**Desktop pick-and-place machine for surface-mount boards**

**Who needs it, and why**
- Schools, labs and small electronics shops that build boards in tens, not thousands. Placing by hand is slow and full of errors. They order from a catalogue and set the machine up themselves.

**What it must do**
- Hold 52 reels of 8 mm tape to EIA-481 at once; reels are 178 mm across and up to 12.5 mm wide.
- Also take parts from at least three tubes, and some loose ones.
- Place parts from 0402 chips to 16 mm square packages, up to 5 g each.
- Take boards up to 220 × 280 mm with everything loaded.
- Place 900 parts an hour, each one's position checked before it is set down.
- Run without a computer.

**Where it stands**
- On an indoor bench: no more than 720 mm wide and 630 mm deep.
- Under a wall shelf: no more than 870 mm high with its guard open.
- Two people lift it: no more than 40 kg.
- 24 V DC from an outside adapter through a 5.5 × 2.1 mm plug; 50 W in use.

**Safety**
- A see-through guard over the moving parts.
- One stop control that cuts power to every motor.

**Business**
- 600 machines a year.
- Works cost no more than US$1,500, for a catalogue price near US$3,000.

**Our shop**
- We are a small machine builder with sheet-metal and machining work in house.
- There is money for at most eight small plastic moulds.
- We have no welder.

## Design

## Fifty-two reels on a small bench

The reels set the layout. A 12.5 mm reel needs a lane pitch of about 13 mm, so 52 lanes take 52 × 13 = 676 mm. That is too long for one side of a 630 mm deep machine. Along the front, the end lanes lie 663 mm apart. With a 70 mm wide head that comes to 733 mm, over the 720 mm allowed. So I use two banks of 26, left and right, each 338 mm long, with the board between them.

Reels hung outside a 500 mm base would make it 500 + 2 × 178 = 856 mm wide. They go under the deck instead, in two magazines that slide out sideways. Each tape rises round the outer end of its guide, gives up its parts, and goes down through a slot in the deck.

| Choice | Taken | Alternative, and why it loses |
|---|---|---|
| Tape advance | One needle on the head drags any tape | A drive in each lane: 31,200 drives a year, against the cost aim |
| Nozzles | Two | One makes every trip for a single part: about 4.05 s, or 890 an hour |
| Beam | The 15 mm steel guide rail alone | A 20.6 mm square aluminium bar behind it adds about 0.55 kg to the moving mass, to cure 0.04 mm of sag |
| Front-to-back drive | One double-shaft motor, two belts | One belt pulls 224 mm off the beam's middle; two motors need two drivers and can fall out of step |
| Guard | Lid in two leaves of 185 mm | One 370 mm leaf stands 966 mm high when open |

## How far the head must go

The needle sits 28.5 mm left of the head's centre and must reach a sprocket hole 155 mm right of the machine's middle. That puts the head at 183.5 mm, so X travel is ±184 mm. Y travel is 400 mm, enough for the 385 mm from the nozzle rack at the front to the rearmost lane.

The beam and head are estimated at 2.5 kg, the head alone at 1 kg. They reach 500 mm/s in 0.1 s.

- **Y:** 2.5 kg × 5 m/s² = 12.5 N. The 0.7 Nm motor on a 6.37 mm pulley radius gives 110 N at its peak; I count on 70 per cent, 77 N.
- **X:** 1 kg × 5 m/s² = 5 N, plus the tape's drag of about 1.5 N, against 49 N.
- **Beam sag:** 9.8 N × 480³ / (48 × 205,000 × 2,812) = 0.04 mm.

The Y rails lie on 20.6 mm square aluminium bars, on four posts. In steel, the two bars, four legs and two side members would add about 5.6 kg and bring the machine to 41 kg.

## Two nozzles from one lifting motor

A motor with a 17 mm rocker pushes either nozzle down 28 mm, and a spring lifts each one back. The torque peaks a little past mid-stroke: 5.6 N × 16 mm = 0.09 Nm, against 0.2 Nm rated. The springs pull at least 2.6 N on slides of about 1.2 N, so neither nozzle drops when the power fails, and no brake is needed. Near the top they turn the motor with only 1.4 N × 9.8 mm = 0.014 Nm. Whether that lifts them fully against its detent torque is to be tested; if not, the springs must be stronger.

A hollow-shaft motor turns each nozzle directly, with vacuum coming down its shaft. A 5 g part 16 mm square has an inertia of 2.1 × 10⁻⁷ kg m². Reaching 2,400 degrees/s in 20 ms takes under 0.0005 Nm for the part, against 0.012 Nm rated.

At 45 kPa the 4 mm nozzle holds 12.6 mm² × 0.045 = 0.57 N, or over 57 g.

The needle's solenoid gives 3 N at full stroke and 5 N closed. Its return spring asks for 1.0 and 2.1 N.

## Getting the film off 26 tapes with one shaft

EIA-481 forbids bending filled tape tighter than 25 mm. The ledges at the guide's outer end have a radius of 27 − 1.3 = 25.7 mm.

Only the tape in use moves, so each film wheel slips on a greased O-ring at about 2.5 N. A full bank drags 26 × 2.5 N × 14 mm = 0.91 Nm, and the gearmotor gives 2.2 Nm. A sprung acetal peeler presses each film on its wheel. Its bar can shift 1 mm in slots, so the pressure is set at assembly.

## What is worth a mould

Six moulds are within the limit. Guides, wheels and peelers come to 31,200 of each a year, which pays for tools at once. Chip trays and the two display bezels use the other three. The tube feeder is printed. Nearly all else is cut, bent, sawn, turned or milled, and screwed together, since we can't weld.

| Pieces | Material | Process, and what it asks |
|---|---|---|
| Floor, panels, bay walls, hatches, hangers | Steel | Laser, bent except for the rear panel, powder; press nuts where the sheet needs a thread |
| Deck | Steel, 3 mm, nickel plated | Laser, tapped in a jig; board pins hold by magnets |
| Bulkheads, chutes, head cover | Aluminium sheet | Laser; bulkheads and chutes bent |
| Legs, posts, Y bars, members | Aluminium bar | Sawn to stock section; only seats, steps and slots milled |
| Beam blocks, head plate, slides, rocker, jaws | Aluminium | Milled |
| Shafts, nozzles | Stainless steel | Turned |
| Nozzle holders | Brass | Turned |
| Tape guides, trays, bezels | ABS | Moulded with draft |
| Peelers; film wheels | Acetal; TPU | Moulded with draft |
| Tube feeder | PETG | Printed on its side, so its leaves bend along the layers |
| Hood, lid | Acrylic | Laser, flat panes only; hood frames tapped for the side panes |
| Reel dividers | PET | Die cut |

Motors, guides, belts, bearings, pumps, valves, cameras, screens and hinges are bought.

## A lid that stays where it is left

At its worst the lid pulls with 0.46 kg × 9.81 × 0.10 m for the leaf and 0.55 kg × 9.81 × 0.20 m for the flap, about 1.5 Nm. Two friction hinges hold 2.4 Nm.

## One loom to the head

Motor leads, data and two air tubes run in a 12 mm loom. A sleeve takes it up past the Y shaft. It then hangs from a sprung link under the roof and is tied to a plate on the head. The X motor's lead runs up the left hood frame.

## Building and mending it

1. Main board, pumps, walls and film peelers go on the floor, then the legs.
2. The deck is built up on the bench with guides and Y drive, and laid on.
3. Tape brakes, front posts, bars, rails and belts follow, then beam and head.
4. Front and rear panels, hood and lid close it; hatches, magazines and loose tooling go in last.

Both panels come off with the gantry standing. With a magazine out, its hatch opens the way to the main board.

## Check against the brief

- **52 reels:** met, 2 × 26 lanes. Two 12.5 mm reels have 25.2 mm between dividers, and a 178 mm reel reaches up to 201 mm, under side members at 216 mm. Only 8 mm tape is provided for.
- **Film peeling:** to be tested. EIA-481 film may ask for 1.0 N, and the pull rests on assumed friction and on the setting at assembly. Acetal creeps, so the first machine must be measured new and aged. A wheel slips at 2.5 N, but the brake holds an idle tape with only 1.5 N. Friction at the peeler and the cover's edge must take up the difference, or the wheels must slip sooner.
- **Tubes and loose parts:** met for places, with four tube lanes and three trays. How well shaking feeds the tubes is to be tested.
- **Board:** met, 249 mm between the tape covers and 319 mm between tube feeder and tray stand, for 220 × 280 mm.
- **Parts:** 5 g is met with the one wide nozzle. Nozzles 21 mm apart have room for two 16 mm parts, but can't turn both freely at once. Placing 0402 chips is to be tested: a full motor step is 0.2 mm, so accuracy rests on microsteps, and no encoder corrects it.
- **900 an hour:** to be tested. A planned cycle of 7.2 s for two parts gives 1,000; a 0.1 s pause for the second part's picture would make it 986.
- **No computer:** met, with a touchscreen and a display for each camera.
- **Footprint:** width met, 643 mm, with the magazines in and no tubes loaded. Full-length tubes would stick out too far on the right, so they are cut to 240 mm, and then hold fewer parts. From the inner end of the feeder's tunnel, 150 mm right of the middle, they reach 390 mm, and the width comes to 321.5 + 390 = 712 mm. Depth is met, at 565 mm over the handles with the lid shut and the touchscreen flat, and at 615 mm with the touchscreen tilted all the way up. Its hinges stop at 35°, where the lower edge reaches 114 × 0.57 + 17 × 0.82 = 79 mm past the hinge. At 60° it would reach 107 mm, and depth would be 643 mm, about 13 mm too much. The 15 mm left over is room for a cover at the back.
- **Height open:** met, 785 mm of the 870 mm allowed.
- **Mass:** met, 35.5 kg without reels, whose magazines slide out before it is lifted. This leaves 4.5 kg for the covers that the guard still needs.
- **24 V, 50 W:** voltage and plug met; power to be tested.
- **Guard:** missed in part. The hood covers head and beam from above, and its side panes are screwed on, since magnets alone would let a hand pull them off. But the film wheels turn outside it, its sides are open below 309 mm to let the tapes in, its back is open below 322 mm and, in a notch for the loom, up to 402 mm, and the shut lid ends 25 mm above the front panel. No switch senses the lid, so the head keeps moving if it is raised. Clear covers at the front, sides and back must close off these gaps and the film wheels, within the footprint, clear of the stop button and with ways left for tapes, film and tubes. The lid and both side covers need switches that cut the drives' power, as the stop button does. How the covers divide and open, and where the switches sit, is still to be worked out. The hood itself stands on four studs with wing nuts, which a hand can undo. M4 lock nuts must take their place, so that it too comes off only with a tool.
- **Stop:** met. The button cuts every axis, both film drives, the two vacuum pumps and the tube shaker. The shaker has a 5 V converter of its own behind the button, since the one that feeds the screens runs on.
- **Moulds and welding:** met, six moulds and no welds.
- **600 a year, US$1,500:** not costed. The shared needle, single lifting motor, bare-rail beam and flat hood panes serve the cost aim. Bought parts, moulds and shop hours must be priced before release.
- **Set-up by the buyer:** not shown. Instructions have to be written, and tried by someone new to the machine.

The model that follows doesn't have the guard's covers, switches and lock nuts yet, and can't be released without them.

design.py (build123d, millimetres) builds the pieces and their assembly, and ends with product, the parts list, where each made piece names the folder of its shop programs. Its other words: bodies: what moves as one, the first standing still; joins: how the copies of a body hold; joints: a tree, each at 0 in the pose drawn; flexible: thin and springy; stops: copies that meet at the end of a range; couples: gears, screws, belts and cables; followers: pushed along until they touch; springs: their two ends; cables: drawn only; order: each copy with the way it comes from, and how far; show: about six seconds of the product at work; yearly: how many are made in a year; spec: the ratings, loads, sizes and flows of such a product; drives: what moves each axis; tools: tool points with their payload. Part 1 of 5:

FILE: design.py
"""Desktop pick-and-place machine: two nozzles on a belt-driven gantry, 52 drag-fed tape lanes and a folding hood."""
import math

from build123d import *


RIGHT, LEFT, BACK, FRONT, UP, DOWN = (1, 0, 0), (-1, 0, 0), (0, 1, 0), (0, -1, 0), (0, 0, 1), (0, 0, -1)
SIDES = (-1, 1)
PITCH = {2: 0.4, 2.5: 0.45, 3: 0.5, 4: 0.7, 5: 0.8}
CLEAR = {2: 2.4, 2.5: 2.9, 3: 3.4, 4: 4.5, 5: 5.5}
CLINCH_HOLE = {3: 4.2, 4: 5.4}
DOWEL_HOLE = 2.98  # reamed, for 3 m6
SINK = 2.24  # ISO 10642 head, in thread diameters
DRAFT, LEAD_IN, WASHER_T = 0.6, 0.3, 0.5

# Stock
LEAF, FOIL, THIN, LIGHT, MEDIUM, SHEET, HEAVY, PLATE, SLAB = 0.3, 0.46, 0.61, 0.91, 1.21, 1.52, 2.28, 3.04, 6.35
BEND_R, BAR, ROD = 1.6, 20.637, 9.525

# Base
WIDTH, DEPTH, FOOT_H, DECK_Z = 500, 530, 8, 232
FLOOR_Z, UNDER_Z = FOOT_H + SHEET, DECK_Z - PLATE
LEG_X, LEG_Y = 240, SHEET + BAR / 2
INNER_X, OUTER_X = LEG_X - BAR / 2, LEG_X + BAR / 2
CORNERS = [(s * LEG_X, y) for y in (LEG_Y, DEPTH - LEG_Y) for s in SIDES]
PANEL_Z, PANEL_SCREW_Z, PANEL_LIP = 14.5, (55, 175), 24
LIP_AT_POST, LIP_ROOM = 7, 0.3
NOTCH_X, NOTCH_Z, STRIP_Z = (156, 181), 34, 38
STUD_Z = 200
DISC_AT, DISC_D, DISC_H = (-158.5, 102.5), 39, 12
BAY_X, BAY_Y, FLANGE, FLANGE_HOLE = 60, (74, 438), 16, 10
BAY_MID, BAY_L = sum(BAY_Y) / 2, BAY_Y[1] - BAY_Y[0]
BAY_SCREW_Y, BULKHEAD_SCREW_X = (-165, 0, 165), (-150, 150)
BAY_WINDOW_L, BAY_WINDOW_Z, BAY_VENT_Z = 324, (36, 160), 196
HATCH_L, HATCH_TOP, HATCH_RAMP, HATCH_SCREWS = 358, 170, 21, [(s * 173, z) for s in SIDES for z in (40, 164)]
BULKHEAD_HOLES, SIDE_HOLE = {"front": [(0, 60, 20)], "rear": [(-24, 60, 20), (24, 60, 20)]}, (50, 205, 14)  # cable ways
MEMBER_W, MEMBER_H, MEMBER_X, MEMBER_PITCH, MEMBER_SCREW_Y = 31.75, 12.7, 234, 14, (-174, 174)
MEMBER_L, MEMBER_Z = BAY_L - 2 * HEAVY, UNDER_Z - MEMBER_H / 2
INLET_Z, INLET_W, INLET_H, INLET_DEPTH, INLET_SCREW_X = 80, 90, 50, 21, 56
JACK_X, SWITCH_X = -20, 14
STOP_Y, STOP_Z = 48, 195  # on the right side, just behind the hood's front leg
MAIN_BOARD, MAIN_Y, MAIN_LIFT, BOARD_T = (104, 210), 216, 10, 1.6
MAIN_HOLES = [(s * 37, y) for s in SIDES for y in (-99, 0, 99)]
MAIN_SOCKETS = {"supply": (-22, 94), "stop": (-6, 94), "pump 1": (8, 94), "pump 2": (21, 94), "left peeler": (-46, 84), "right peeler": (-46, 72), "x": (-46, 48), "y": (-46, 22), "y home": (-46, -16),
                "z": (46, 74), "c1": (46, 48), "c2": (46, 22), "head": (46, -20), "vision": (-18, -96), "touch": (2, -96), "up light": (15, -96), "shaker": (26, -96)}
PUMP_Y, PUMP_EARS = (348, 400), 19
UP_CAMERA_Y, UP_CAMERA_PITCH, UP_CAMERA_DROP = 40, 40, 50

# Y axis: MGN15H guides (carriage holes 25 x 25, rail pitch 40), GT2 belts 6 wide, 20 teeth, 40 mm a turn
Y_TRAVEL, BEAM_Y = 400, 468
BAR_Z, SEAT_Z, BAR_L = 274, 294, DEPTH - 2 * SHEET
RAIL_W, RAIL_H, GUIDE_H, CARRIAGE_W, CARRIAGE_L, CARRIAGE_HOLES = 15, 10, 16, 32, 58.8, 25
Y_RAIL_L, Y_RAIL_MID = 458, BEAM_Y - Y_TRAVEL / 2
Y_RAIL_HOLES = [40 * k - 220 for k in range(12)]
BUFFER_D, BUFFER_H, BUFFER_CORE, BUFFER_FOOT, BUFFER_STUD = 12, 15, 6, 3, 6  # it meets the carriage above its channel for the rail
BUFFER_Y = [Y_RAIL_MID + s * (Y_TRAVEL + CARRIAGE_L + BUFFER_D) / 2 for s in SIDES]
REAR_POST_L, REAR_POST_SCREW_Y = 38.1, 497
WHEEL_R, IDLER_L, BELT_W, BELT_T = 6.1, 10.6, 6, 1.2
BELT_R, Y_BELT_X = WHEEL_R + BELT_T / 2, INNER_X - IDLER_L / 2
Y_IDLERS, Y_TURN, Y_DRIVE = [(25, 284), (510, 284)], (497, 267), (500, 195)
Y_MOTOR_L, Y_SHAFT_D, Y_SHAFT_X, Y_HANGER_X = 60, 7.938, 53.5, 199.5
HANGER_W, HANGER_FLANGE, HANGER_SCREW = 52, 28, (20, 16)
TAKE_UP, TAKE_UP_W = 3, 5.6  # the slots that tension the belts
Y_HOME = (484, 288)  # under the steel body of the carriage
JOURNAL_D, SUPPORT_L, SUPPORT_T, SUPPORT_BOLTS, BEARING_W = 6.006, 13, 5, 36, 5  # SHF13 supports with 686 bearings

# X axis: the 15 mm rail is the beam
X_TRAVEL, HEAD_X, BEAM_Z, RAIL_BACK_Y, X_RAIL_PITCH = 368, -184, 321, 470, 60
BLOCK_Z, BLOCK_H, BLOCK_Y = SEAT_Z + GUIDE_H, 26, (447, 497)  # deep enough for its buffer to face the head plate's edge
BLOCK_SIDE_SCREWS, BLOCK_REAR_SCREWS = [(7, 14), (18, 14)], [(-9, 6), (9, 6)]
X_BELT_Y, X_BELT_Z = BLOCK_Y[1] + SLAB + IDLER_L / 2, 330
X_MOTOR, X_MOTOR_L, MOTOR_HOLES, MOTOR_PILOT = (-229.5, 373), 40, 31, 22  # NEMA 17
X_IDLERS, X_TURN = [(-236, X_BELT_Z), (238, X_BELT_Z)], (-222, X_BELT_Z + 2 * BELT_R)
X_PLATE_HEADS = [(-243.5, 339.5), (-243.5, 348.5)]  # two screws under the motor
JAW_L, JAW_H, JAW_SCREW, JAW_PITCH, CLAMP_T = 20, 5, 10, 10, 5
JAW_GROOVES, JAW_GROOVE_W, JAW_DEPTHS = range(-10, 11, 2), 1.2, (0.55, 1.3)  # squeezes a GT2 belt, 0.63 of back and 1.38 over the teeth, by 0.08
JAW_CHANNEL, JAW_LIP = 6.3, 4.4

# Head, from the front face of its plate at the height of the beam
HEAD_T, HEAD_BOTTOM, HEAD_TOP, HEAD_HALF = 6, -43, 89, 35
CARRIAGE_SEAT, BED_SEAT = 3.4, 2.7  # counterbores
HEAD_Y = RAIL_BACK_Y - GUIDE_H - HEAD_T
NOZZLE_X, NOZZLE_Y, Z_TRAVEL = 10.5, -24, 28
Z_RAIL, Z_RAIL_W, Z_RAIL_HOLES, Z_GUIDE_H, Z_CARRIAGE_L, Z_CARRIAGE_HOLES = (-25, 45), 9, (-20, 0, 20, 40), 10, 28.9, (15, 10)  # MGN9C
Z_CARRIAGE_Z = Z_RAIL[1] - Z_CARRIAGE_L / 2
STOP_PINS = [(s * 18.7, z) for s in SIDES for z in (Z_RAIL[1] + 1.5, Z_RAIL[1] - Z_CARRIAGE_L - Z_TRAVEL - 1.5)]
RAIL_PINS, RAIL_PIN_PROUD = [(s * (NOZZLE_X - Z_RAIL_W / 2 - 1.5), z) for s in SIDES for z in (-22, 40)], 1.5  # each Z rail is set against two dowels
Z_MOTOR_Z, Z_MOTOR_L = 67, 34
ROCKER_R, ROCKER_ANGLE, ROCKER_T, ROCKER_Y, ROCKER_HUB, ROLLER_D = 17, 55, 7, -2, 14, 7
ROLLER_X, ROLLER_Z = ROCKER_R * math.cos(math.radians(ROCKER_ANGLE)), ROCKER_R * math.sin(math.radians(ROCKER_ANGLE))
ROCKER_BORE, PILOT_BORE = 5.02, MOTOR_PILOT + 0.1
ROCKER_SWING = ROCKER_ANGLE + math.degrees(math.asin((Z_TRAVEL - ROLLER_Z) / ROCKER_R))
SLIDE_Z, SLIDE_W, SLIDE_WEB, SLIDE_FOOT = -11, 20.2, 3.5, 5.8
SLIDE_BACK, SLIDE_TOP = -NOZZLE_Y - Z_GUIDE_H, Z_MOTOR_Z + ROLLER_Z - ROLLER_D / 2 - SLIDE_Z
C_MOTOR_L, C_MOTOR_HOLES = 30, 16  # NEMA 8
TAIL_D, TAIL_L, SEAL_Z = 3, 3.2, 1.45  # the hollow shaft's rear end, and the O-ring that it turns in
HOLDER_D, HOLDER_L, HOLDER_THREAD, SHOULDER_L = 8, 21.5, 5, 5.5
NOZZLE_L, NOZZLE_FLANGE, NOZZLE_WAIST, SHANK_D, COMPLIANCE = 25, (11, 12.5), (18, 21), 3.97, 1.5
HOLDER_Z = SLIDE_Z - SHOULDER_L - HOLDER_L
TIP_Z = HOLDER_Z - COMPLIANCE - NOZZLE_FLANGE[1]
BALL_D, WAIST_R, WAIST_CONE = 2, 1.7, 30
BALL_R, BALL_Z = WAIST_R + BALL_D / 2, NOZZLE_WAIST[1] - BALL_D / 2 * math.tan(math.radians(WAIST_CONE / 2)) - NOZZLE_FLANGE[1] - COMPLIANCE
PILLAR_Z, PILLAR_L, SPACER_L = 93, 35, 6
SPRING_Y, SPRING_POST_Z, SPRING_POST_L, SPRING_POST_END = -18.7, (30, 87.5), (10, 26), 1.8  # on the slide, and on the head plate
COVER = [(18, 23), (18, 49), (25, 61), (25, 75), (16, 80), (16, 88)]
HEAD_SOCKETS = {"loom": (0, 83), "valve 1": (-19.5, 72), "valve 2": (19.5, 72), "needle": (-19.5, 65), "light": (19.5, 65), "x home": (-11, 72), "z home": (11, 72), "needle up": (-13, 53), "camera": (12, 53),
                "c1": (-NOZZLE_X, 29), "c2": (NOZZLE_X, 29)}
VACUUM_SENSOR_Z = (56, 44)
LIGHT_BAR, LIGHT_BAR_W = [(8.8, 29), (8.8, 49), (15.5, 60.5)], 2.5
Z_SPRING = dict(wire=0.6, outer=6, active_coils=55, free_length=43.2, fitted_length=SPRING_POST_Z[1] - SPRING_POST_Z[0] - 3, ends="hooks")  # 2.6 to 6.9 N, and 960 MPa in its hooks
NOZZLE_SPRING = dict(wire=0.3, outer=3.6, active_coils=5, free_length=7.5, fitted_length=5.5, ends="closed")
NEEDLE_SPRING = dict(wire=0.35, outer=5.9, active_coils=6.5, free_length=19.5, fitted_length=12.5, ends="closed")
NEEDLE_X, NEEDLE_Y, NEEDLE_STROKE, NEEDLE_TIP, NEEDLE_L, NEEDLE_D = -28.5, -9, 8, -58, 22, 2
NEEDLE_BORE = NEEDLE_D - 0.02
TABLE_Z, TABLE_H, TABLE_HOLES, NEEDLE_BLOCK, NEEDLE_FACE = -16.5, 6, 25, (-44, 13), -2.4
SOLENOID_Z, SOLENOID_L, SOLENOID_HOLES = 19, 30, (4, 23)
VALVE_X, VALVE_Z, VALVE_HOLES = 26.5, 64, (16, 21)
CAMERA_X, CAMERA_SHELF, CAMERA_SCREW_Z, CAMERA_PINS, CAMERA_PILLAR = 29, 11, (24, 37), [(-5, -10), (5, 10)], 25
LOOM_SCREWS, TIE_X, TIE_Z, LOOM_EDGE = [(35, 53), (35, 69)], 42, (48, 69, 82), 54
ARM_Z, ARM_T, ARM_HALF, ARM_SIDE, ARM_SCREW_X = X_BELT_Z + WHEEL_R + BELT_T - BEAM_Z, 8, 23, 38, 19
Z_HOME_Z, SENSOR_REACH, SENSOR_TAIL, SENSOR_GAP = 97, 9, 5, 1
X_HOME = (-ARM_HALF, BLOCK_Y[1] - SENSOR_GAP - SENSOR_REACH - HEAD_Y, ARM_Z + ARM_T / 2)  # it passes along the front of the X motor's plate

# Feeders and peelers: 8 mm tape to EIA-481, reels of 178, up to 12.5 wide
LANES, LANE_PITCH = 26, 13
LANE_Y = [BAY_MID + LANE_PITCH * (k - (LANES - 1) / 2) for k in range(LANES)]
GUIDE_X, GUIDE_L, GUIDE_W, GUIDE_TOP, GUIDE_R, GUIDE_WALL, GUIDE_PEG, GUIDE_SCREW = 130, 124, 12.8, 26, 14, 1.6, 22, 75
GUIDE_ENTRY_R = 27  # the outer end: EIA-481 lets filled 8 mm tape bend no tighter than R25
TAPE_T, POCKET_DEPTH, LANE_W, LANE_MOUTH, RELIEF_W = 1.3, 2.1, 7.9, 8.5, 6.6  # widths at the deck; the draft adds 0.5 up to the tape
WINDOW_X, WINDOW_Y, WASTE_SLOT = (146, 163), (-3.3, 4.4), (125, 134)  # the window spans the sprocket holes and the 5.5 wide film
SPROCKET_Y, POCKET_Y, TAPE_PITCH = 2.25, -1.25, 4  # to the left of the middle of a tape, as it runs
COVER_X, COVER_L, COVER_PILLARS = (125, 137, 168), 356, [(x, s * 174) for x in (146, 163) for s in SIDES]
PEEL_X, PEEL_Z, PEEL_SHAFT_D, SUPPORT_TILT, PEEL_WHEEL_D, PEEL_WHEEL_W = 297, 251, 15.875, 20, 28, 12.8
PEEL_BAR_X, PEEL_BAR_Z, PEEL_BAR_W, PEEL_BAR_H, PEEL_BAR_PITCH = 314, 293.7, 7.938, 25.4, 15
PEEL_BRACKET = [(215, UNDER_Z - 0.2), (251, UNDER_Z - 0.2, 0.5), (251, 291, 3), (273, 291, 3), (273, 318, 10), (309, 318, 8), (321.5, 305, 6), (321.5, 245, 12), (251, 166, 3), (215, 166, 3)]
PEELER_WALL, PEELER_ARM, SHOE_PRESS, SNAP_ROOM, NIP_TAKE_UP = 2.8, 2.8, 1, 0.3, 1
PEEL_MOTOR_D, PEEL_MOTOR_L, PEEL_MOTOR_BOSS, PEEL_MOTOR_PCD = 37, 50, 12, 31
PEEL_END, PEEL_STUB, PEEL_SPACER, CLIP_Y = BAY_L / 2 + SUPPORT_L, 12.5, 35, LANES * LANE_PITCH / 2
BRAKE_X, BRAKE_BAR, BRAKE_END_SCREW, BRAKE_SCREW_Y = 264, (15.875, 12.7), (260, 3.1), range(-160, 161, 80)
BRAKE_W, BRAKE_LEAN, BRAKE_TIP, BRAKE_ROOT, BRAKE_PRELOAD = 8, 57, 2.5, 3, 17
MAGAZINE_X, MAGAZINE_W, MAGAZINE_H, MAGAZINE_T, MAGAZINE_OUT = BAY_X + LIGHT, 188, 110, 8, 200
MAGAZINE_L, MAGAZINE_RODS, DIVIDER_T = BAY_L - 1, [(60, 23), (160, 23), (180, 23)], 0.8  # reels roll on the first two rods; the third is the pull rail
DIVIDER_CATCH, DIVIDER_SLIT_W, DIVIDER_SLIT_L = 0.6, 3, 32
CHUTE, CHUTE_FLANGE, CHUTE_SCREWS = [(29, 22.5), (15, 36.5), (15, 140.5), (79, 204.5)], (22, 42, 134), [(27, 58), (27, 96)]

# Tooling on the deck
STATION_X, STATION_Y, STATION_SIZE, STATION_EAR, STATION_SLOTS, STATION_NOTCH = -149, 35, (64, 20, 24), (75, 7), (-24, 7, 23), (-16, -2, 12)
STATION_SCREW_X, STATION_SEAT, STATION_NEST, KEEPER_SCREWS = 35, 1.8, 0.3, [(-24, -6.5), (15, -6.5)]
STICK_LANES, STICK_WALL, STICK_FLOOR, STICK_ROOF, STICK_TUNNEL = (6.4, 6.4, 8.2, 8.2), 1.4, 21.6, 25.4, (40, 76)
STICK_X, STICK_Y, STICK_L, STICK_W, STICK_H, STICK_SCREWS, STICK_MOTOR = 110, 42.4, 119, sum(STICK_LANES) + 5 * STICK_WALL, 27, [(10, -8), (40, -8)], (65, 14.5)
STAND_Y, STAND_SIZE, TRAY_SIZE = 402, (195, 44, 23.5), (57, 40, 3)
STAND_FOOT, STAND_SCREW = 12, (40, 7.5)
BOARD_PINS, BOARD_LIFT, STRIPS = [(-66, 100), (66, 100), (-66, 220)], 8.4, [(100, 130), (100, 220)]
STRIP_SIZE, STRIP_LEDGE, STRIP_MAGNETS = (6.35, 80, 9.525), 2, (-28, 28)
LOOM_X, LOOM_Y, LOOM_D, LOOM_HOLE_Y, POST_W, POST_TOP, POST_TIES = 156.5, 523, 12, 514, 22, 312, (275, 300)
POST_FOOT, POST_SCREW, LOOM_HOLE_D, LOOM_SLEEVE_L = (38, 24), (12, 7), 16, 55
X_LEAD_HOLE, STICK_LEAD = (-214, 521), (STICK_MOTOR[0], 10)
CLIP_H, REAR_CLIPS, TOP_CLIPS = 3.3, [(519, 380), (519, 450)], [(420, 565), (310, 565)]  # on the left hood frame

# Hood and lid
FRAME_T, PANE_T, ROOF_T, ROOF_Z, FRAME_BOTTOM, FRAME_RAIL, PANE_BOTTOM = 10, 4, 5, 591, 164, (35, 38, 24), 309
FRAME_WAIST = (290, 305)  # below this the front leg is as narrow as the rear one, to let the sticks out
LID_Y, LID_Z, LID_W, LID_SPAN, LID_SHUT, HINGE_X = 137, 586, 518, (10, 195), 135, 185
SLOPE_Z = LID_Z - LID_Y + math.sqrt(2)  # the shut leaf lies on the frames' 45 degree edges
HOOD_BAR, HOOD_BAR_PITCH, HOOD_SCREW_X = (19.05, 9.525), 10, (-120, 120)
TOP_BAR_Y, TOP_BAR_Z, BACK_Y = (151, 450), ROOF_Z - HOOD_BAR[1] / 2, 524
REAR_BAR_Y, REAR_BAR_Z, BACK_BOTTOM, BACK_NOTCH = BACK_Y - HOOD_BAR[1] / 2, (530, 551), 322, (131, 178, 402)
PANE_SCREWS = [(17, 330), (150, 568), (400, 568), (518, 330)]
HINGE_W, HINGE_SCREWS, HINGE_SCREW_Z, HINGE_T = 29, (-8, 8), 17, 3.5
FLAP_AT, FLAP_GAP, FLAP_HINGE = (-1.5, 197), 5, (45, 19)
FLAP_OPEN = 360 - 2 * math.degrees(math.atan((FLAP_GAP / 2 + PANE_T) / (FLAP_AT[1] - LID_SPAN[1])))  # 79 degrees past where it hangs, so that a pull on its handles swings it and pries nothing
HANDLE_D, HANDLE_Z, HANDLE_H, HANDLE_R, HANDLE_THREAD = 5.5, (46, 170), 22, 10, 7
LINK_L, LINK_TILT, LINK_SLEEVE_L = 66, 20, 48

# Displays
SCREEN_X, SCREEN_Z, SCREEN_SIZE, SCREEN_GLASS, SCREEN_BOSSES, SCREEN_TILT = 108, 158, (204, 117, 11.5), (165, 99), (94, 50), 35
SCREEN_HINGE_X, SCREEN_HINGE_Z, SCREEN_HINGE_SCREWS, SCREEN_GAP = 66, 213.5, (9, 18), 8
DISPLAY_X, DISPLAY_Z, DISPLAY_SIZE, DISPLAY_GLASS, DISPLAY_PITCH, DISPLAY_BOSS_X = -117, 187.5, (159, 61, 12), (58.5, 43.5), 74, 75
BEZEL_WALL, SCREEN_LEAD, SCREEN_BACK_LEAD, DISPLAY_LEAD = 2, (SCREEN_X, 190), (SCREEN_X, 166), (DISPLAY_X, DISPLAY_Z)


# ---------------------------------------------------------------- features

def at(point, out=UP, across=None):
    """A place at point, with its z along out and its x along across."""
    return Location(Plane(origin=point, z_dir=out, x_dir=across or (BACK if out[0] and not out[1] else RIGHT)))


def square(pitch, other=None):
    return [(a * pitch / 2, b * (other or pitch) / 2) for a in SIDES for b in SIDES]


def level(points, z):
    return [(x, y, z) for x, y in points]


def upright(points, y):
    return [(x, y, z) for x, z in points]


def mirrored(points):
    """Half an outline and its mirror image in x."""
    return [*points, *[(-x, *rest) for x, *rest in reversed(points)]]


def outline(points):
    """A sketch through corners (x, y), or (x, y, radius) where they are round."""
    with BuildSketch() as sketch:
        Polygon(*[p[:2] for p in points], align=None)
        for x, y, r in [p for p in points if len(p) == 3]:
            fillet(sketch.vertices().sort_by_distance((x, y, 0))[0], r)
    return sketch.sketch


def bent(points, t, r=BEND_R):
    """The section of a sheet t thick that lies to the left of a line through points, bent to the inside radius r."""
    line = [Vector(*p) for p in points]
    lefts = [Vector(a.Y - b.Y, b.X - a.X).normalized() for a, b in zip(line, line[1:])]
    near, far = [], []
    for p, before, after in zip(line, [lefts[0], *lefts], [*lefts, lefts[-1]]):
        q, turn = p + (before + after) * (t / (1 + before.dot(after))), before.cross(after).Z
        radii = ([], []) if abs(turn) < 1e-9 else ([r + t], [r]) if turn > 0 else ([r], [r + t])
        near.append((p.X, p.Y, *radii[0]))
        far.append((q.X, q.Y, *radii[1]))
    return outline(near + far[::-1])


def block(x, y, z, mode=Mode.ADD):
    """A box between two values on each axis."""
    with Locations((sum(x) / 2, sum(y) / 2, sum(z) / 2)):
        Box(abs(x[1] - x[0]), abs(y[1] - y[0]), abs(z[1] - z[0]), mode=mode)


def about(size):
    return -size / 2, size / 2


def bosses(points, out, d, height):
    with Locations(*[at(p, out) for p in points]):
        Cylinder(d / 2, height, align=(Align.CENTER, Align.CENTER, Align.MIN))


def holes(points, out, d, depth):
    """Holes in the face that looks along out."""
    with Locations(*[at(p, out) for p in points]):
        Cylinder(d / 2, depth, align=(Align.CENTER, Align.CENTER, Align.MAX), mode=Mode.SUBTRACT)


def tapped(points, out, d, depth):
    """Blind threads, drilled three pitches deeper."""
    holes(points, out, d, depth)
    holes(points, out, round(d - PITCH[d], 2), depth + 3 * PITCH[d])


def countersunk(points, out, d, depth):
    holes(points, out, CLEAR[d], depth)
    with Locations(*[at(p, out) for p in points]):
        Cone(CLEAR[d] / 2, SINK * d / 2, (SINK * d - CLEAR[d]) / 2, align=(Align.CENTER, Align.CENTER, Align.MAX), mode=Mode.SUBTRACT)


def counterbored(points, out, d, depth, head, deep):
    holes(points, out, CLEAR[d], depth)
    holes(points, out, head, deep)


def eased(points, out, d):
    """A lead-in at the mouths of holes d across."""
    with Locations(*[at(p, out) for p in points]):
        Cone(d / 2, d / 2 + LEAD_IN, LEAD_IN, align=(Align.CENTER, Align.CENTER, Align.MAX), mode=Mode.SUBTRACT)


def pierce(points, d):
    """Round holes in a sketch."""
    with Locations(*points):
        Circle(d / 2, mode=Mode.SUBTRACT)


def turned(profile):
    """Revolves corners (r, z) about z."""
    revolve(Plane.XZ * outline(profile), Axis.Z)


def taper(plane, sketch, height, mode=Mode.ADD):
    """A drafted extrusion from plane."""
    extrude(plane * sketch, amount=height, dir=plane.z_dir, taper=DRAFT, mode=mode)


def rounded(w, h, r, x=0, y=0):
    return outline([(x + a * w / 2, y + b * h / 2, r) for a, b in ((-1, -1), (1, -1), (1, 1), (-1, 1))])


def tilted(centre, reach, angle):
    """The two ends of a line through centre that leans by angle from upright."""
    return [(centre[0] + s * reach * math.sin(math.radians(angle)), centre[1] + s * reach * math.cos(math.radians(angle))) for s in SIDES]


BULKHEAD_SCREWS = [(x, y + s * FLANGE_HOLE) for y, s in zip(BAY_Y, SIDES) for x in BULKHEAD_SCREW_X]
BAY_FOOT_SCREWS = [(s * (BAY_X - FLANGE_HOLE), BAY_MID + y) for s in SIDES for y in BAY_SCREW_Y]
BAY_TOP_SCREWS = [(s * (BAY_X - SHEET + FLANGE_HOLE), BAY_MID + y) for s in SIDES for y in BAY_SCREW_Y]
PUMP_SCREWS = [(0, y + s * PUMP_EARS) for y in PUMP_Y for s in SIDES]
MAIN_SCREWS = [(x, MAIN_Y + y) for x, y in MAIN_HOLES]
PANEL_SCREWS = [(s * LEG_X, z) for s in SIDES for z in PANEL_SCREW_Z]
MEMBER_ENDS = [(MEMBER_X + s * MEMBER_PITCH / 2, MEMBER_Z) for s in SIDES]
MEMBER_SCREWS = [(s * MEMBER_X, BAY_MID + y) for s in SIDES for y in MEMBER_SCREW_Y]
HANGERS = [(-Y_HANGER_X, 1), (Y_MOTOR_L / 2, 1), (Y_HANGER_X, -1)]  # x of the outer face, and the way that the flange points
HANGER_SCREWS = [(x + way * HANGER_SCREW[0], Y_DRIVE[0] + s * HANGER_SCREW[1]) for x, way in HANGERS for s in SIDES]
GUIDE_SCREWS = [(s * (GUIDE_X + GUIDE_SCREW), y) for s in SIDES for y in LANE_Y]
COVER_SCREWS = [(s * x, BAY_MID + y) for s in SIDES for x, y in COVER_PILLARS]
STATION_SCREWS = [(STATION_X + s * STATION_SCREW_X, STATION_Y) for s in SIDES]
STICK_FIXINGS = [(STICK_X + x, STICK_Y + y) for x, y in STICK_SCREWS]
STAND_SCREWS = [(s * STAND_SCREW[0], STAND_Y + STAND_SIZE[1] / 2 + STAND_SCREW[1]) for s in SIDES]
LEAD_HOLES = [X_LEAD_HOLE, (STICK_X + STICK_LEAD[0], STICK_Y + STICK_LEAD[1])]
UP_CAMERA_SCREWS = [(s * UP_CAMERA_PITCH / 2, UP_CAMERA_Y) for s in SIDES]
POST_SCREWS = [(LOOM_X + s * POST_SCREW[0], LOOM_HOLE_Y + POST_SCREW[1]) for s in SIDES]
PEEL_BOLTS = tilted((PEEL_X, PEEL_Z), SUPPORT_BOLTS / 2, SUPPORT_TILT)
PEEL_BAR_SCREWS = [(PEEL_BAR_X, PEEL_BAR_Z + s * PEEL_BAR_PITCH / 2) for s in SIDES]
PEEL_MOTOR_SCREWS = [p for angle in (-30, 30) for p in tilted((0, 0), PEEL_MOTOR_PCD / 2, angle)]
BRAKE_BAR_SCREWS = [(BRAKE_END_SCREW[0], MEMBER_Z + s * BRAKE_END_SCREW[1]) for s in SIDES]
SCREEN_LEAF_SCREWS = [(SCREEN_X + s * SCREEN_HINGE_X, SCREEN_HINGE_Z - z) for s in SIDES for z in SCREEN_HINGE_SCREWS]
DISPLAY_SCREWS = [(DISPLAY_X + s * DISPLAY_BOSS_X, DISPLAY_Z) for s in SIDES]
BAR_END_SCREWS = [(y + s * HOOD_BAR_PITCH / 2, TOP_BAR_Z) for y in TOP_BAR_Y for s in SIDES] + [(REAR_BAR_Y, z + s * HOOD_BAR_PITCH / 2) for z in REAR_BAR_Z for s in SIDES]
HINGE_SCREW_X = [s * HINGE_X + x for s in SIDES for x in HINGE_SCREWS]
Z_RAIL_SCREWS = [(s * NOZZLE_X, z) for s in SIDES for z in Z_RAIL_HOLES]
BED_SCREWS = [(NEEDLE_X, TABLE_Z - NEEDLE_STROKE / 2 + s * TABLE_HOLES / 2) for s in SIDES]
VALVE_SCREWS = [(s * VALVE_X, VALVE_Z + z) for s in SIDES for z in VALVE_HOLES]
PILLARS = [(s * NOZZLE_X, PILLAR_Z) for s in SIDES]
SPRING_POSTS = [(s * NOZZLE_X, SPRING_POST_Z[1]) for s in SIDES]


# ---------------------------------------------------------------- base

def make_floor():
    """A pan whose front flange is the black strip under the panel."""
    with BuildPart() as floor:
        section = bent([(SHEET, STRIP_Z - FOOT_H), (SHEET, 0), (DEPTH - SHEET, 0), (DEPTH - SHEET, STRIP_Z - FOOT_H)], SHEET)
        extrude(Plane.YZ * section, amount=INNER_X - 2.5, both=True)
        with BuildSketch():
            add(outline(mirrored([(INNER_X - 0.5, 7), (INNER_X - 0.5, SHEET), (WIDTH / 2, SHEET, 3), (WIDTH / 2, DEPTH - SHEET, 3), (INNER_X - 0.5, DEPTH - SHEET), (INNER_X - 0.5, DEPTH - 7)])))
        extrude(amount=SHEET)
        with BuildSketch():  # air comes in under the main board
            with Locations((0, MAIN_Y)), GridLocations(10, 100, 5, 2):
                SlotOverall(60, 4, rotation=90)
        extrude(amount=SHEET, mode=Mode.SUBTRACT)
        holes([(*p, SHEET) for p in CORNERS], UP, CLEAR[5], SHEET)
        holes([(*p, SHEET) for p in BAY_FOOT_SCREWS], UP, CLEAR[3], SHEET)
        holes([(*p, SHEET) for p in BULKHEAD_SCREWS + PUMP_SCREWS + MAIN_SCREWS], UP, CLINCH_HOLE[3], SHEET)
    return floor.part


def make_leg():
    with BuildPart() as leg:
        block(about(BAR), about(BAR), (0, UNDER_Z - FLOOR_Z))
        tapped([(0, 0, UNDER_Z - FLOOR_Z)], UP, 5, 12.5)
        tapped([(0, 0, 0)], DOWN, 5, 13.5)
        tapped([(0, -BAR / 2, z - FLOOR_Z) for z in PANEL_SCREW_Z], FRONT, 5, 10.5)
        holes([(BAR / 2, 0, STUD_Z - FLOOR_Z)], RIGHT, 4, BAR)
    return leg.part


def make_front_panel():
    """Its lip is cut back at the posts, so that it comes off forward with the gantry standing."""
    with BuildPart() as panel:
        extrude(Plane.YZ * bent([(SHEET, PANEL_Z), (SHEET, DECK_Z), (PANEL_LIP, DECK_Z)], SHEET), amount=WIDTH / 2, both=True)
        with BuildSketch(Plane.XZ):
            add(outline(mirrored([(NOTCH_X[1], PANEL_Z), (NOTCH_X[0], NOTCH_Z)])))
            for points, d in ((PANEL_SCREWS, CLEAR[5]), ([DISC_AT], CLINCH_HOLE[4]), (SCREEN_LEAF_SCREWS, CLEAR[3]), (DISPLAY_SCREWS, CLEAR[2]), ([SCREEN_LEAD], 14), ([DISPLAY_LEAD], 20)):
                with Locations(*points):
                    Circle(d / 2)
        extrude(amount=-SHEET, mode=Mode.SUBTRACT)
        for s in SIDES:
            block((s * (INNER_X - 0.5), s * WIDTH / 2), (LIP_AT_POST, PANEL_LIP), (DECK_Z, DECK_Z + SHEET), Mode.SUBTRACT)
        holes([(0, LEG_Y, DECK_Z + SHEET)], UP, CLEAR[3], SHEET)
    return panel.part


def make_rear_panel():
    with BuildPart() as panel:
        with BuildSketch():
            add(rounded(WIDTH, DECK_Z - PANEL_Z, 2, y=(DECK_Z + PANEL_Z) / 2))
            add(rounded(INLET_W - 2 * SHEET, INLET_H - 4, 3, y=INLET_Z), mode=Mode.SUBTRACT)
            pierce(PANEL_SCREWS, CLEAR[5])
            pierce([(s * INLET_SCREW_X, INLET_Z) for s in SIDES], CLEAR[3])
            with Locations((0, 150)), GridLocations(10, 1, 15, 1):
                SlotOverall(36, 4, rotation=90, mode=Mode.SUBTRACT)
        extrude(amount=SHEET)
    return panel.part


def make_inlet_plate():
    """Sinks jack and power switch into the rear panel."""
    with BuildPart() as plate:
        half = [(INLET_W / 2 - SHEET, SHEET - INLET_DEPTH), (INLET_W / 2 - SHEET, 0), (INLET_SCREW_X + 7, 0)]
        extrude(bent([(x, y) for x, y in half[::-1]] + [(-x, y) for x, y in half], SHEET), amount=INLET_H / 2, both=True)
        holes([(s * INLET_SCREW_X, 0, 0) for s in SIDES], BACK, CLINCH_HOLE[3], SHEET)
        holes([(JACK_X, SHEET - INLET_DEPTH, 0)], BACK, 8.2, SHEET)
        block((SWITCH_X - 9.6, SWITCH_X + 9.6), (-INLET_DEPTH, 0), about(12.9), Mode.SUBTRACT)
    return plate.part


def bulkhead(reach, cable_holes, side_hole, sides):
    """Closes the magazine bays at one end; its side flanges reach to the legs."""
    with BuildPart() as wall:
        foot = FLOOR_Z + SHEET + BEND_R + 2
        section = bent([(WIDTH / 2, -reach), (WIDTH / 2, 0), (-WIDTH / 2, 0), (-WIDTH / 2, -reach)], SHEET)
        extrude(Plane.XY.offset(foot) * section, amount=UNDER_Z - 0.3 - foot, dir=UP)
        extrude(Plane.YZ * bent([(-FLANGE, FLOOR_Z), (0, FLOOR_Z), (0, foot)], SHEET), amount=WIDTH / 2 - 6, both=True)
        holes([(x, -FLANGE_HOLE, FLOOR_Z + SHEET) for x in BULKHEAD_SCREW_X], UP, CLEAR[3], SHEET)
        holes([(s * x, 0, z) for s in SIDES for x, z in MEMBER_ENDS], BACK, CLEAR[4], SHEET)
        for x, z, d in cable_holes:
            holes([(x, 0, z)], BACK, d, SHEET)
        y, z, d = side_hole
        for s in sides:
            holes([(s * WIDTH / 2, -y, z)], (s, 0, 0), d, SHEET)
    return wall.part


def make_front_bulkhead():
    return bulkhead(BAY_Y[0] - SHEET - BAR - 0.5, BULKHEAD_HOLES["front"], (BAY_Y[0] - STOP_Y, STOP_Z, 16.2), SIDES[1:])


def make_rear_bulkhead():
    return bulkhead(DEPTH - BAY_Y[1] - SHEET - BAR - 0.5, BULKHEAD_HOLES["rear"], SIDE_HOLE, SIDES)


def make_bay_wall():
    """Carries the middle of the deck; its window lays the main board and the pumps open to the magazine bay."""
    with BuildPart() as wall:
        top = UNDER_Z - FLOOR_Z - SHEET
        extrude(Plane.XZ * bent([(-FLANGE, 0), (0, 0), (0, top), (FLANGE - SHEET, top)], SHEET), amount=BAY_L / 2 - 0.5, both=True)
        holes([(-FLANGE_HOLE, y, SHEET) for y in BAY_SCREW_Y], UP, CLINCH_HOLE[3], SHEET)
        holes([(FLANGE_HOLE - SHEET, y, top + SHEET) for y in BAY_SCREW_Y], UP, CLINCH_HOLE[3], SHEET)
        with BuildSketch(Plane.YZ):
            add(rounded(BAY_WINDOW_L, BAY_WINDOW_Z[1] - BAY_WINDOW_Z[0], 10, y=sum(BAY_WINDOW_Z) / 2 - FLOOR_Z))
            with Locations((0, BAY_VENT_Z - FLOOR_Z)), GridLocations(10, 1, 30, 1):
                SlotOverall(36, 5, rotation=90)
        extrude(amount=-SHEET, mode=Mode.SUBTRACT)
        holes([(0, y, z - FLOOR_Z) for y, z in HATCH_SCREWS], RIGHT, CLINCH_HOLE[3], SHEET)
    return wall.part


def make_hatch():
    """Shuts a bay wall's window, and comes off from the side once the magazine is out. Its foot turns spent tape outward, along the floor under the reels."""
    with BuildPart() as hatch:
        extrude(Plane.XZ * bent([(0, HATCH_TOP - FLOOR_Z), (0, HATCH_RAMP + 0.3), (HATCH_RAMP, 0.3)], LIGHT), amount=HATCH_L / 2, both=True)
        holes([(LIGHT, y, z - FLOOR_Z) for y, z in HATCH_SCREWS], RIGHT, CLEAR[3], LIGHT)
    return hatch.part


def make_side_member():
    with BuildPart() as member:
        Box(MEMBER_W, MEMBER_L, MEMBER_H)
        for s in SIDES:
            tapped([(x - MEMBER_X, s * MEMBER_L / 2, 0) for x, z in MEMBER_ENDS], (0, s, 0), 4, 10)
        tapped([(0, y, MEMBER_H / 2) for y in MEMBER_SCREW_Y], UP, 3, 7)
    return member.part


def make_deck():
    """Steel, so that the board pins and trays hold by their magnets."""
    with BuildPart() as deck:
        with BuildSketch():
            add(outline(mirrored([(WIDTH / 2, SHEET + BEND_R + 0.2, 1), (WIDTH / 2, DEPTH - SHEET - 0.1, 1)])))
            pierce(CORNERS + [(s * LEG_X, REAR_POST_SCREW_Y) for s in SIDES], CLEAR[5])
            pierce(GUIDE_SCREWS + STICK_FIXINGS + [(s * (GUIDE_X + GUIDE_PEG), y) for s in SIDES for y in LANE_Y], CLEAR[3])
            pierce(COVER_SCREWS + STATION_SCREWS + STAND_SCREWS + UP_CAMERA_SCREWS + POST_SCREWS + HANGER_SCREWS + [(0, LEG_Y)], 3)
            pierce([(0, UP_CAMERA_Y)], 30)
            pierce([(LOOM_X, LOOM_HOLE_Y)], LOOM_HOLE_D)
            pierce(LEAD_HOLES, 7)
            with Locations(*[(s * sum(WASTE_SLOT) / 2, BAY_MID) for s in SIDES]):  # spent tape goes down here, into the magazine's chute
                SlotOverall(LANES * LANE_PITCH + 6, WASTE_SLOT[1] - WASTE_SLOT[0], rotation=90, mode=Mode.SUBTRACT)
            with Locations(*[(s * Y_BELT_X, Y_DRIVE[0] + 5) for s in SIDES]):
                RectangleRounded(9, 22, 2, mode=Mode.SUBTRACT)
        extrude(amount=PLATE)
        countersunk([(*p, PLATE) for p in BAY_TOP_SCREWS + MEMBER_SCREWS], UP, 3, PLATE)
    return deck.part


DISC = [(2.25, 0), (DISC_D / 2, 0), (DISC_D / 2, DISC_H - 0.8), (DISC_D / 2 - 0.8, DISC_H), (4, DISC_H), (4, DISC_H - 5), (2.25, DISC_H - 5)]


def make_disc():
    """The white disc on the front panel."""
    with BuildPart() as disc:
        turned(DISC)
    return disc.part


def make_main_board():
    with BuildPart() as board:
        with BuildSketch():
            RectangleRounded(*MAIN_BOARD, 3)
            pierce(MAIN_HOLES, 3.2)
        extrude(amount=BOARD_T)
    return board.part


def make_loom_post():
    with BuildPart() as post:
        web = LOOM_Y + LOOM_D / 2 + HEAVY - LOOM_HOLE_Y
        extrude(Plane.YZ * bent([(0, 0), (web, 0), (web, POST_TOP - DECK_Z)], HEAVY, HEAVY), amount=POST_W / 2, both=True)
        extrude(rounded(*POST_FOOT, 3), amount=HEAVY, dir=UP)
        holes([(0, 0, HEAVY)], UP, LOOM_HOLE_D + 0.2, HEAVY)
        holes([(x - LOOM_X, y - LOOM_HOLE_Y, HEAVY) for x, y in POST_SCREWS], UP, CLEAR[3], HEAVY)
    return post.part


SLEEVE_BORE, SLEEVE_SEAT = LOOM_D + 1, LOOM_HOLE_D + 0.07
LOOM_SLEEVE = [(7.5, -LOOM_SLEEVE_L), (7.8, 0.3 - LOOM_SLEEVE_L), (7.8, -7), (SLEEVE_SEAT / 2, -6), (SLEEVE_SEAT / 2, 0), (9.5, 0), (9.5, 2)]


def make_loom_sleeve():
    """Pressed into the deck, it takes the loom down past the Y shaft, 2 mm clear of it."""
    with BuildPart() as sleeve:
        turned([(SLEEVE_BORE / 2, -LOOM_SLEEVE_L), *LOOM_SLEEVE, (SLEEVE_BORE / 2, LOOM_SLEEVE[-1][1])])
        eased([(0, 0, LOOM_SLEEVE[-1][1])], UP, SLEEVE_BORE)
    return sleeve.part


# ---------------------------------------------------------------- Y axis

POST_STEP = (LIP_AT_POST + LIP_ROOM - LEG_Y, SHEET + LIP_ROOM)
TURN_SLOT = (Y_TURN[0] - DEPTH + LEG_Y, Y_TURN[1] - DECK_Z)


def make_front_post():
    """Stands on the deck; a step in its foot clears the front panel's lip."""
    with BuildPart() as post:
        block(about(BAR), about(BAR), (0, BAR_Z - DECK_Z))
        block(about(BAR), (-BAR, POST_STEP[0]), (0, POST_STEP[1]), Mode.SUBTRACT)
        holes([(0, 0, 0)], DOWN, CLEAR[5], BAR_Z - DECK_Z)
    return post.part


def make_rear_post():
    """Carries the idler that turns the Y belt down through the deck; raised in its slot, that idler tensions the belt."""
    with BuildPart() as post:
        block(about(BAR), (BAR / 2 - REAR_POST_L, BAR / 2), (0, BAR_Z - DECK_Z))
        holes([(0, 0, 0)], DOWN, CLEAR[5], BAR_Z - DECK_Z)
        tapped([(0, REAR_POST_SCREW_Y - DEPTH + LEG_Y, 0)], DOWN, 5, 11)
        with BuildSketch(Plane.YZ):
            with Locations(TURN_SLOT):
                SlotCenterToCenter(TAKE_UP, TAKE_UP_W, rotation=90)
        extrude(amount=BAR / 2, both=True, mode=Mode.SUBTRACT)
    return post.part


def make_y_bar():
    """The rail lies on a milled seat, against a shoulder."""
    with BuildPart() as bar:
        mid, seat = DEPTH / 2, SEAT_Z - BAR_Z
        block(about(BAR), about(BAR_L), (0, BAR))
        block((-BAR, RAIL_W / 2), about(BAR_L), (seat, BAR), Mode.SUBTRACT)
        tapped([(0, Y_RAIL_MID + y - mid, seat) for y in Y_RAIL_HOLES], UP, 3, 7.5)
        tapped([(0, y - mid, seat) for y in BUFFER_Y], UP, 4, 7.5)
        ends = [(0, s * (mid - LEG_Y), seat) for s in SIDES]
        holes(ends, UP, CLEAR[5], seat)
        holes(ends, UP, 9, 5.5)
        holes([(BAR / 2, y - mid, z - BAR_Z) for y, z in Y_IDLERS], RIGHT, 5, BAR)
        tapped([(-BAR / 2, Y_HOME[0] - mid, Y_HOME[1] - BAR_Z)], LEFT, 3, 6.5)
    return bar.part


def hanger(bore, screws, d):
    """Hangs a part of the Y drive under the deck; the disc couplings take up what the three hangers are out of line."""
    with BuildPart() as bracket:
        drop = UNDER_Z - Y_DRIVE[1]
        extrude(Plane.XZ * bent([(HANGER_FLANGE, drop), (0, drop), (0, -24)], HEAVY, 2.2), amount=HANGER_W / 2, both=True)
        holes([(HANGER_SCREW[0], s * HANGER_SCREW[1], drop) for s in SIDES], UP, CLEAR[3], HEAVY)
        holes([(0, 0, 0)], LEFT, bore, HEAVY)
        holes([(0, y, z) for y, z in screws], LEFT, CLEAR[d], HEAVY)
    return bracket.part


def make_motor_hanger():
    return hanger(MOTOR_PILOT + 0.2, square(MOTOR_HOLES), 3)


def make_bearing_hanger():
    return hanger(11, [(s * SUPPORT_BOLTS / 2, 0) for s in SIDES], 4)


Y_SHOULDER, Y_SHAFT_L = Y_HANGER_X + SUPPORT_L - BEARING_W - Y_SHAFT_X, INNER_X - 1 - Y_SHAFT_X
FLAT = 0.5
Y_SHAFT_FLATS = [(Y_SHAFT_D, 0, 11), (JOURNAL_D, Y_SHOULDER + BEARING_W + 1, Y_SHAFT_L)]


def make_y_shaft():
    with BuildPart() as shaft:
        r, j = Y_SHAFT_D / 2, JOURNAL_D / 2
        turned([(0, 0), (r - 0.4, 0), (r, 0.4), (r, Y_SHOULDER), (j, Y_SHOULDER), (j, Y_SHAFT_L - 0.4), (j - 0.4, Y_SHAFT_L), (0, Y_SHAFT_L)])
        for d, z0, z1 in Y_SHAFT_FLATS:
            block((d / 2 - FLAT, d), about(d), (z0, z1), Mode.SUBTRACT)
    return shaft.part


# ---------------------------------------------------------------- beam

def make_beam_block():
    """Stands on a Y carriage, astride the end of the X rail."""
    with BuildPart() as seat:
        front, back, rail, axis = BLOCK_Y[0] - BEAM_Y, BLOCK_Y[1] - BEAM_Y, RAIL_BACK_Y - BEAM_Y, BEAM_Z - BLOCK_Z
        block(about(CARRIAGE_W), (front, back), (0, BLOCK_H))
        block(about(CARRIAGE_W), (rail - RAIL_H - 0.3, rail), (0, axis + RAIL_W / 2), Mode.SUBTRACT)
        holes([(*p, BLOCK_H) for p in square(CARRIAGE_HOLES)], UP, CLEAR[3], BLOCK_H)
        holes([(0, front, axis)], FRONT, 7.6, rail - RAIL_H - front)
        tapped([(0, rail, axis)], FRONT, 4, 9)
        tapped([(x, back, z) for x, z in BLOCK_REAR_SCREWS], BACK, 4, 7.5)
        for s in SIDES:
            tapped([(s * CARRIAGE_W / 2, y, z) for y, z in BLOCK_SIDE_SCREWS], (s, 0, 0), 3, 6.5)
    return seat.part

def make_belt_clamp():
    """Reaches from a beam block down to the upper run of a Y belt."""
    with BuildPart() as clamp:
        face, top = LEG_X - CARRIAGE_W / 2 - Y_BELT_X, BLOCK_Z + BLOCK_SIDE_SCREWS[0][1] - Y_IDLERS[0][1] - WHEEL_R - BELT_T
        with BuildSketch(Plane.XZ):
            add(outline([(-JAW_SCREW - 4, 0), (JAW_LIP, 0), (JAW_LIP, CLAMP_T), (face, CLAMP_T), (face, top + 6), (face - CLAMP_T, top + 6), (face - CLAMP_T, CLAMP_T), (-JAW_SCREW - 4, CLAMP_T)]))
        extrude(amount=JAW_L / 2, both=True)
        holes([(-JAW_SCREW, s * JAW_PITCH / 2, CLAMP_T) for s in SIDES], UP, CLEAR[3], CLAMP_T)
        holes([(face, y - CARRIAGE_HOLES / 2, top) for y, z in BLOCK_SIDE_SCREWS], RIGHT, CLEAR[3], CLAMP_T)
    return clamp.part


def make_belt_jaw():
    """Its grooves take five teeth of each end of a belt, and its lip shuts them in."""
    with BuildPart() as jaw:
        block((-JAW_SCREW - 4, JAW_LIP), about(JAW_L), (-JAW_H, 0))
        block(about(JAW_CHANNEL), about(JAW_L), (-JAW_DEPTHS[0], 0), Mode.SUBTRACT)
        with BuildSketch():
            with Locations(*[(0, y) for y in JAW_GROOVES]):
                SlotCenterToCenter(BELT_W, JAW_GROOVE_W)
        extrude(amount=-JAW_DEPTHS[1], mode=Mode.SUBTRACT)
        holes([(-JAW_SCREW, s * JAW_PITCH / 2, 0) for s in SIDES], UP, 3, JAW_H)
    return jaw.part


def make_x_motor_plate():
    with BuildPart() as plate:
        x, z = X_MOTOR[0] + LEG_X, X_MOTOR[1] - BLOCK_Z
        with BuildSketch(Plane.XZ):
            add(outline([(-16, 0, 2), (16, 0, 2), (16, 20, 4), (x + 21.5, 26, 4), (x + 21.5, z + 21.5, 4), (x - 21.5, z + 21.5, 4), (x - 21.5, 28, 4), (-16, 23, 4)]))
            pierce([(u + LEG_X, v - BLOCK_Z) for u, v in (X_IDLERS[0], X_TURN)], 5)
            pierce([(u + LEG_X, v - BLOCK_Z) for u, v in X_PLATE_HEADS], 3)
            with Locations((x, z)):
                SlotCenterToCenter(TAKE_UP, MOTOR_PILOT + 0.3, rotation=90, mode=Mode.SUBTRACT)
                with Locations(*square(MOTOR_HOLES)):
                    SlotCenterToCenter(TAKE_UP, 3.6, rotation=90, mode=Mode.SUBTRACT)
        extrude(amount=-SLAB)
        countersunk([(u, SLAB, v) for u, v in BLOCK_REAR_SCREWS], BACK, 4, SLAB)
    return plate.part


def make_x_idler_plate():
    with BuildPart() as plate:
        with BuildSketch(Plane.XZ):
            add(rounded(CARRIAGE_W, BLOCK_H + 1, 2, y=(BLOCK_H + 1) / 2))
            pierce([(X_IDLERS[1][0] - LEG_X, X_BELT_Z - BLOCK_Z)], 5)
        extrude(amount=-SLAB)
        countersunk([(u, SLAB, v) for u, v in BLOCK_REAR_SCREWS], BACK, 4, SLAB)
    return plate.part


# ---------------------------------------------------------------- head

def make_head_plate():
    with BuildPart() as plate:
        with BuildSketch(Plane.XZ):
            add(outline([(-33.5, HEAD_BOTTOM, 1), (32, HEAD_BOTTOM, 1), (32, -20, 4), (HEAD_HALF, -16, 4), (HEAD_HALF, 42, 4), (39, 47, 4), (39, 75, 4), (31, 80, 4), (31, HEAD_TOP, 2), (15, HEAD_TOP, 3.5),
                         (15, PILLAR_Z + 8.5, 8.5), (-15, PILLAR_Z + 8.5, 8.5), (-15, HEAD_TOP, 3.5), (-31, HEAD_TOP, 2), (-31, 62, 4), (-HEAD_HALF, 57, 4), (-HEAD_HALF, -16, 4), (-33.5, -20, 4)]))
            pierce([(0, Z_MOTOR_Z)], PILOT_BORE)
            pierce(Z_RAIL_SCREWS + LOOM_SCREWS + [(CAMERA_X, z) for z in CAMERA_SCREW_Z] + [(0, Z_HOME_Z)], 3)
            pierce(STOP_PINS + RAIL_PINS + SPRING_POSTS, DOWEL_HOLE)
            pierce(VALVE_SCREWS, 2)
            pierce(PILLARS + [(NEEDLE_X, SOLENOID_Z + z) for z in SOLENOID_HOLES], CLEAR[3])
        extrude(amount=-HEAD_T)
        sunk = [(x, Z_MOTOR_Z + z) for x, z in square(MOTOR_HOLES)] + [(s * ARM_SCREW_X, ARM_Z + ARM_T / 2) for s in SIDES]
        countersunk([(x, 0, z) for x, z in sunk], FRONT, 3, HEAD_T)
        counterbored(upright(square(CARRIAGE_HOLES), 0), FRONT, 3, HEAD_T, 6, CARRIAGE_SEAT)
        counterbored(upright(BED_SCREWS, HEAD_T), BACK, 2.5, HEAD_T, 5, BED_SEAT)
        eased(upright(STOP_PINS + RAIL_PINS + SPRING_POSTS, 0), FRONT, DOWEL_HOLE)
        eased([(0, HEAD_T, Z_MOTOR_Z)], BACK, PILOT_BORE)
    return plate.part


ARM_BELT_Y = X_BELT_Y - HEAD_Y - HEAD_T


def make_belt_arm():
    """Reaches over the rail to the upper run of the X belt, and carries the X home switch."""
    with BuildPart() as arm:
        with BuildSketch():
            add(outline(mirrored([(ARM_HALF, 0), (ARM_HALF, ARM_SIDE, 3), (JAW_L / 2, ARM_BELT_Y + JAW_LIP, 3)])))
            add(rounded(24, 30, 5, y=21), mode=Mode.SUBTRACT)
            pierce([(s * JAW_PITCH / 2, ARM_BELT_Y - JAW_SCREW) for s in SIDES], CLEAR[3])
        extrude(amount=ARM_T)
        tapped([(s * ARM_SCREW_X, 0, ARM_T / 2) for s in SIDES], FRONT, 3, 7.5)
        tapped([(X_HOME[0], X_HOME[1] - HEAD_T, ARM_T / 2)], LEFT, 3, 6.5)
    return arm.part


def make_z_slide():
    """Carries a nozzle motor; the rocker's roller presses on its top edge."""
    with BuildPart() as slide:
        web = SLIDE_BACK - SLIDE_WEB
        with BuildSketch(Plane.YZ):
            add(outline([(-SLIDE_W / 2, -SLIDE_FOOT), (SLIDE_BACK, -SLIDE_FOOT), (SLIDE_BACK, SLIDE_TOP), (web, SLIDE_TOP), (web, 0), (-SLIDE_W / 2, 0)]))
        extrude(amount=SLIDE_W / 2, both=True)
        holes([(0, 0, 0)], UP, 15.1, SLIDE_FOOT)
        holes([(*p, 0) for p in square(C_MOTOR_HOLES)], UP, 2.2, SLIDE_FOOT)
        holes([(x, web, Z_CARRIAGE_Z - SLIDE_Z + z) for x, z in square(*Z_CARRIAGE_HOLES)], FRONT, 3.2, SLIDE_WEB)
        holes([(0, web, SPRING_POST_Z[0] - SLIDE_Z)], FRONT, DOWEL_HOLE, SLIDE_WEB)
        eased([(0, SLIDE_BACK, SPRING_POST_Z[0] - SLIDE_Z)], BACK, DOWEL_HOLE)
    return slide.part


def make_rocker():
    """Two arms for the rollers and a finger between them; both nozzles are up midway between the home switch's first and last edge."""
    with BuildPart() as rocker:
        with BuildSketch():
            Circle(ROCKER_HUB / 2)
            for angle, reach, w in ((ROCKER_ANGLE, ROCKER_R, 6), (180 - ROCKER_ANGLE, ROCKER_R, 6), (90, ROCKER_R + 2, 3)):
                with PolarLocations(reach / 2, 1, angle):
                    SlotCenterToCenter(reach, w)
            add(outline([(0, 0), (ROLLER_X, ROLLER_Z), (-ROLLER_X, ROLLER_Z)]))
            offset(amount=1.7)
            offset(amount=-1.7)
            pierce([(0, 0)], ROCKER_BORE)
            pierce([(s * ROLLER_X, ROLLER_Z) for s in SIDES], 3)
        extrude(amount=ROCKER_T)
        holes([(ROCKER_HUB / 2, 0, ROCKER_T / 2)], RIGHT, 3, ROCKER_HUB / 2)
        eased([(0, 0, 0)], DOWN, ROCKER_BORE)
    return rocker.part


RING_GROOVE, BALL_SEAT = (3.4, 1.85), (2.05, 1.8, 2.2)  # root radius and width; hole, lip, and the lip's radius from the axis


def make_holder():
    """Screws onto the motor's M5 shaft. Two greased balls under a stretched O-ring keep the nozzle with 2 N, against its spring's 0.9, and yield to the Z spring's 5;
    a lip keeps each ball out of the empty bore."""
    with BuildPart() as holder:
        r, (root, w) = HOLDER_D / 2, RING_GROOVE
        turned([(2, 0), (r - 0.5, 0), (r, 0.5), (r, BALL_Z - w / 2), (root, BALL_Z - w / 2), (root, BALL_Z + w / 2), (r, BALL_Z + w / 2), (r, HOLDER_L), (2, HOLDER_L)])
        tapped([(0, 0, HOLDER_L)], UP, 5, HOLDER_THREAD + 1.3)
        holes([(r, 0, BALL_Z)], RIGHT, BALL_SEAT[1], HOLDER_D)
        for s in SIDES:
            holes([(s * r, 0, BALL_Z)], (s, 0, 0), BALL_SEAT[0], r - BALL_SEAT[2])
        eased([(0, 0, 0)], DOWN, 4)
    return holder.part


NOZZLE_BODY = [(2.5, NOZZLE_FLANGE[0]), (3.5, NOZZLE_FLANGE[0]), (3.5, NOZZLE_FLANGE[1]), (SHANK_D / 2, NOZZLE_FLANGE[1]), (SHANK_D / 2, NOZZLE_WAIST[0]),
               (WAIST_R, NOZZLE_WAIST[0]), (WAIST_R, NOZZLE_WAIST[1]), (SHANK_D / 2, NOZZLE_WAIST[1] + (SHANK_D / 2 - WAIST_R) / math.tan(math.radians(WAIST_CONE))),
               (SHANK_D / 2, NOZZLE_L - 0.8), (SHANK_D / 2 - LEAD_IN, NOZZLE_L)]
NOZZLE_BORE, NOZZLE_TIP_L = 2.2, 3.6
# The outline of a tip, and its bore. At 45 kPa they hold 0.6, 3.6 and 57 g, over ten times an 0402 chip, an SO-8 and the rated 5 g
FINE_TIP, MIDDLE_TIP, WIDE_TIP = ([(0.45, 0), (0.45, 1.2), (1.7, 3.2), (2.5, 9)], 0.4), ([(1.1, 0), (1.1, 1.8), (1.7, 3.2), (2.5, 9)], 1), ([(2.5, 0)], 4)


def nozzle(tip, bore):
    with BuildPart() as part:
        turned([(bore / 2, 0), *tip, *NOZZLE_BODY, (NOZZLE_BORE / 2, NOZZLE_L), (NOZZLE_BORE / 2, NOZZLE_TIP_L), (bore / 2, NOZZLE_TIP_L)])
    return part.part


def make_fine_nozzle():
    return nozzle(*FINE_TIP)


def make_nozzle():
    return nozzle(*MIDDLE_TIP)


def make_wide_nozzle():
    return nozzle(*WIDE_TIP)


def coil(wire, outer, fitted_length, **_):
    """The room that a spring takes as fitted."""
    with BuildPart() as spring:
        bosses([(0, 0, 0)], UP, outer, fitted_length)
        holes([(0, 0, 0)], DOWN, outer - 2 * wire, fitted_length)
    return spring.part


def make_z_spring():
    return coil(**Z_SPRING)


def make_nozzle_spring():
    return coil(**NOZZLE_SPRING)


def make_needle_spring():
    return coil(**NEEDLE_SPRING)
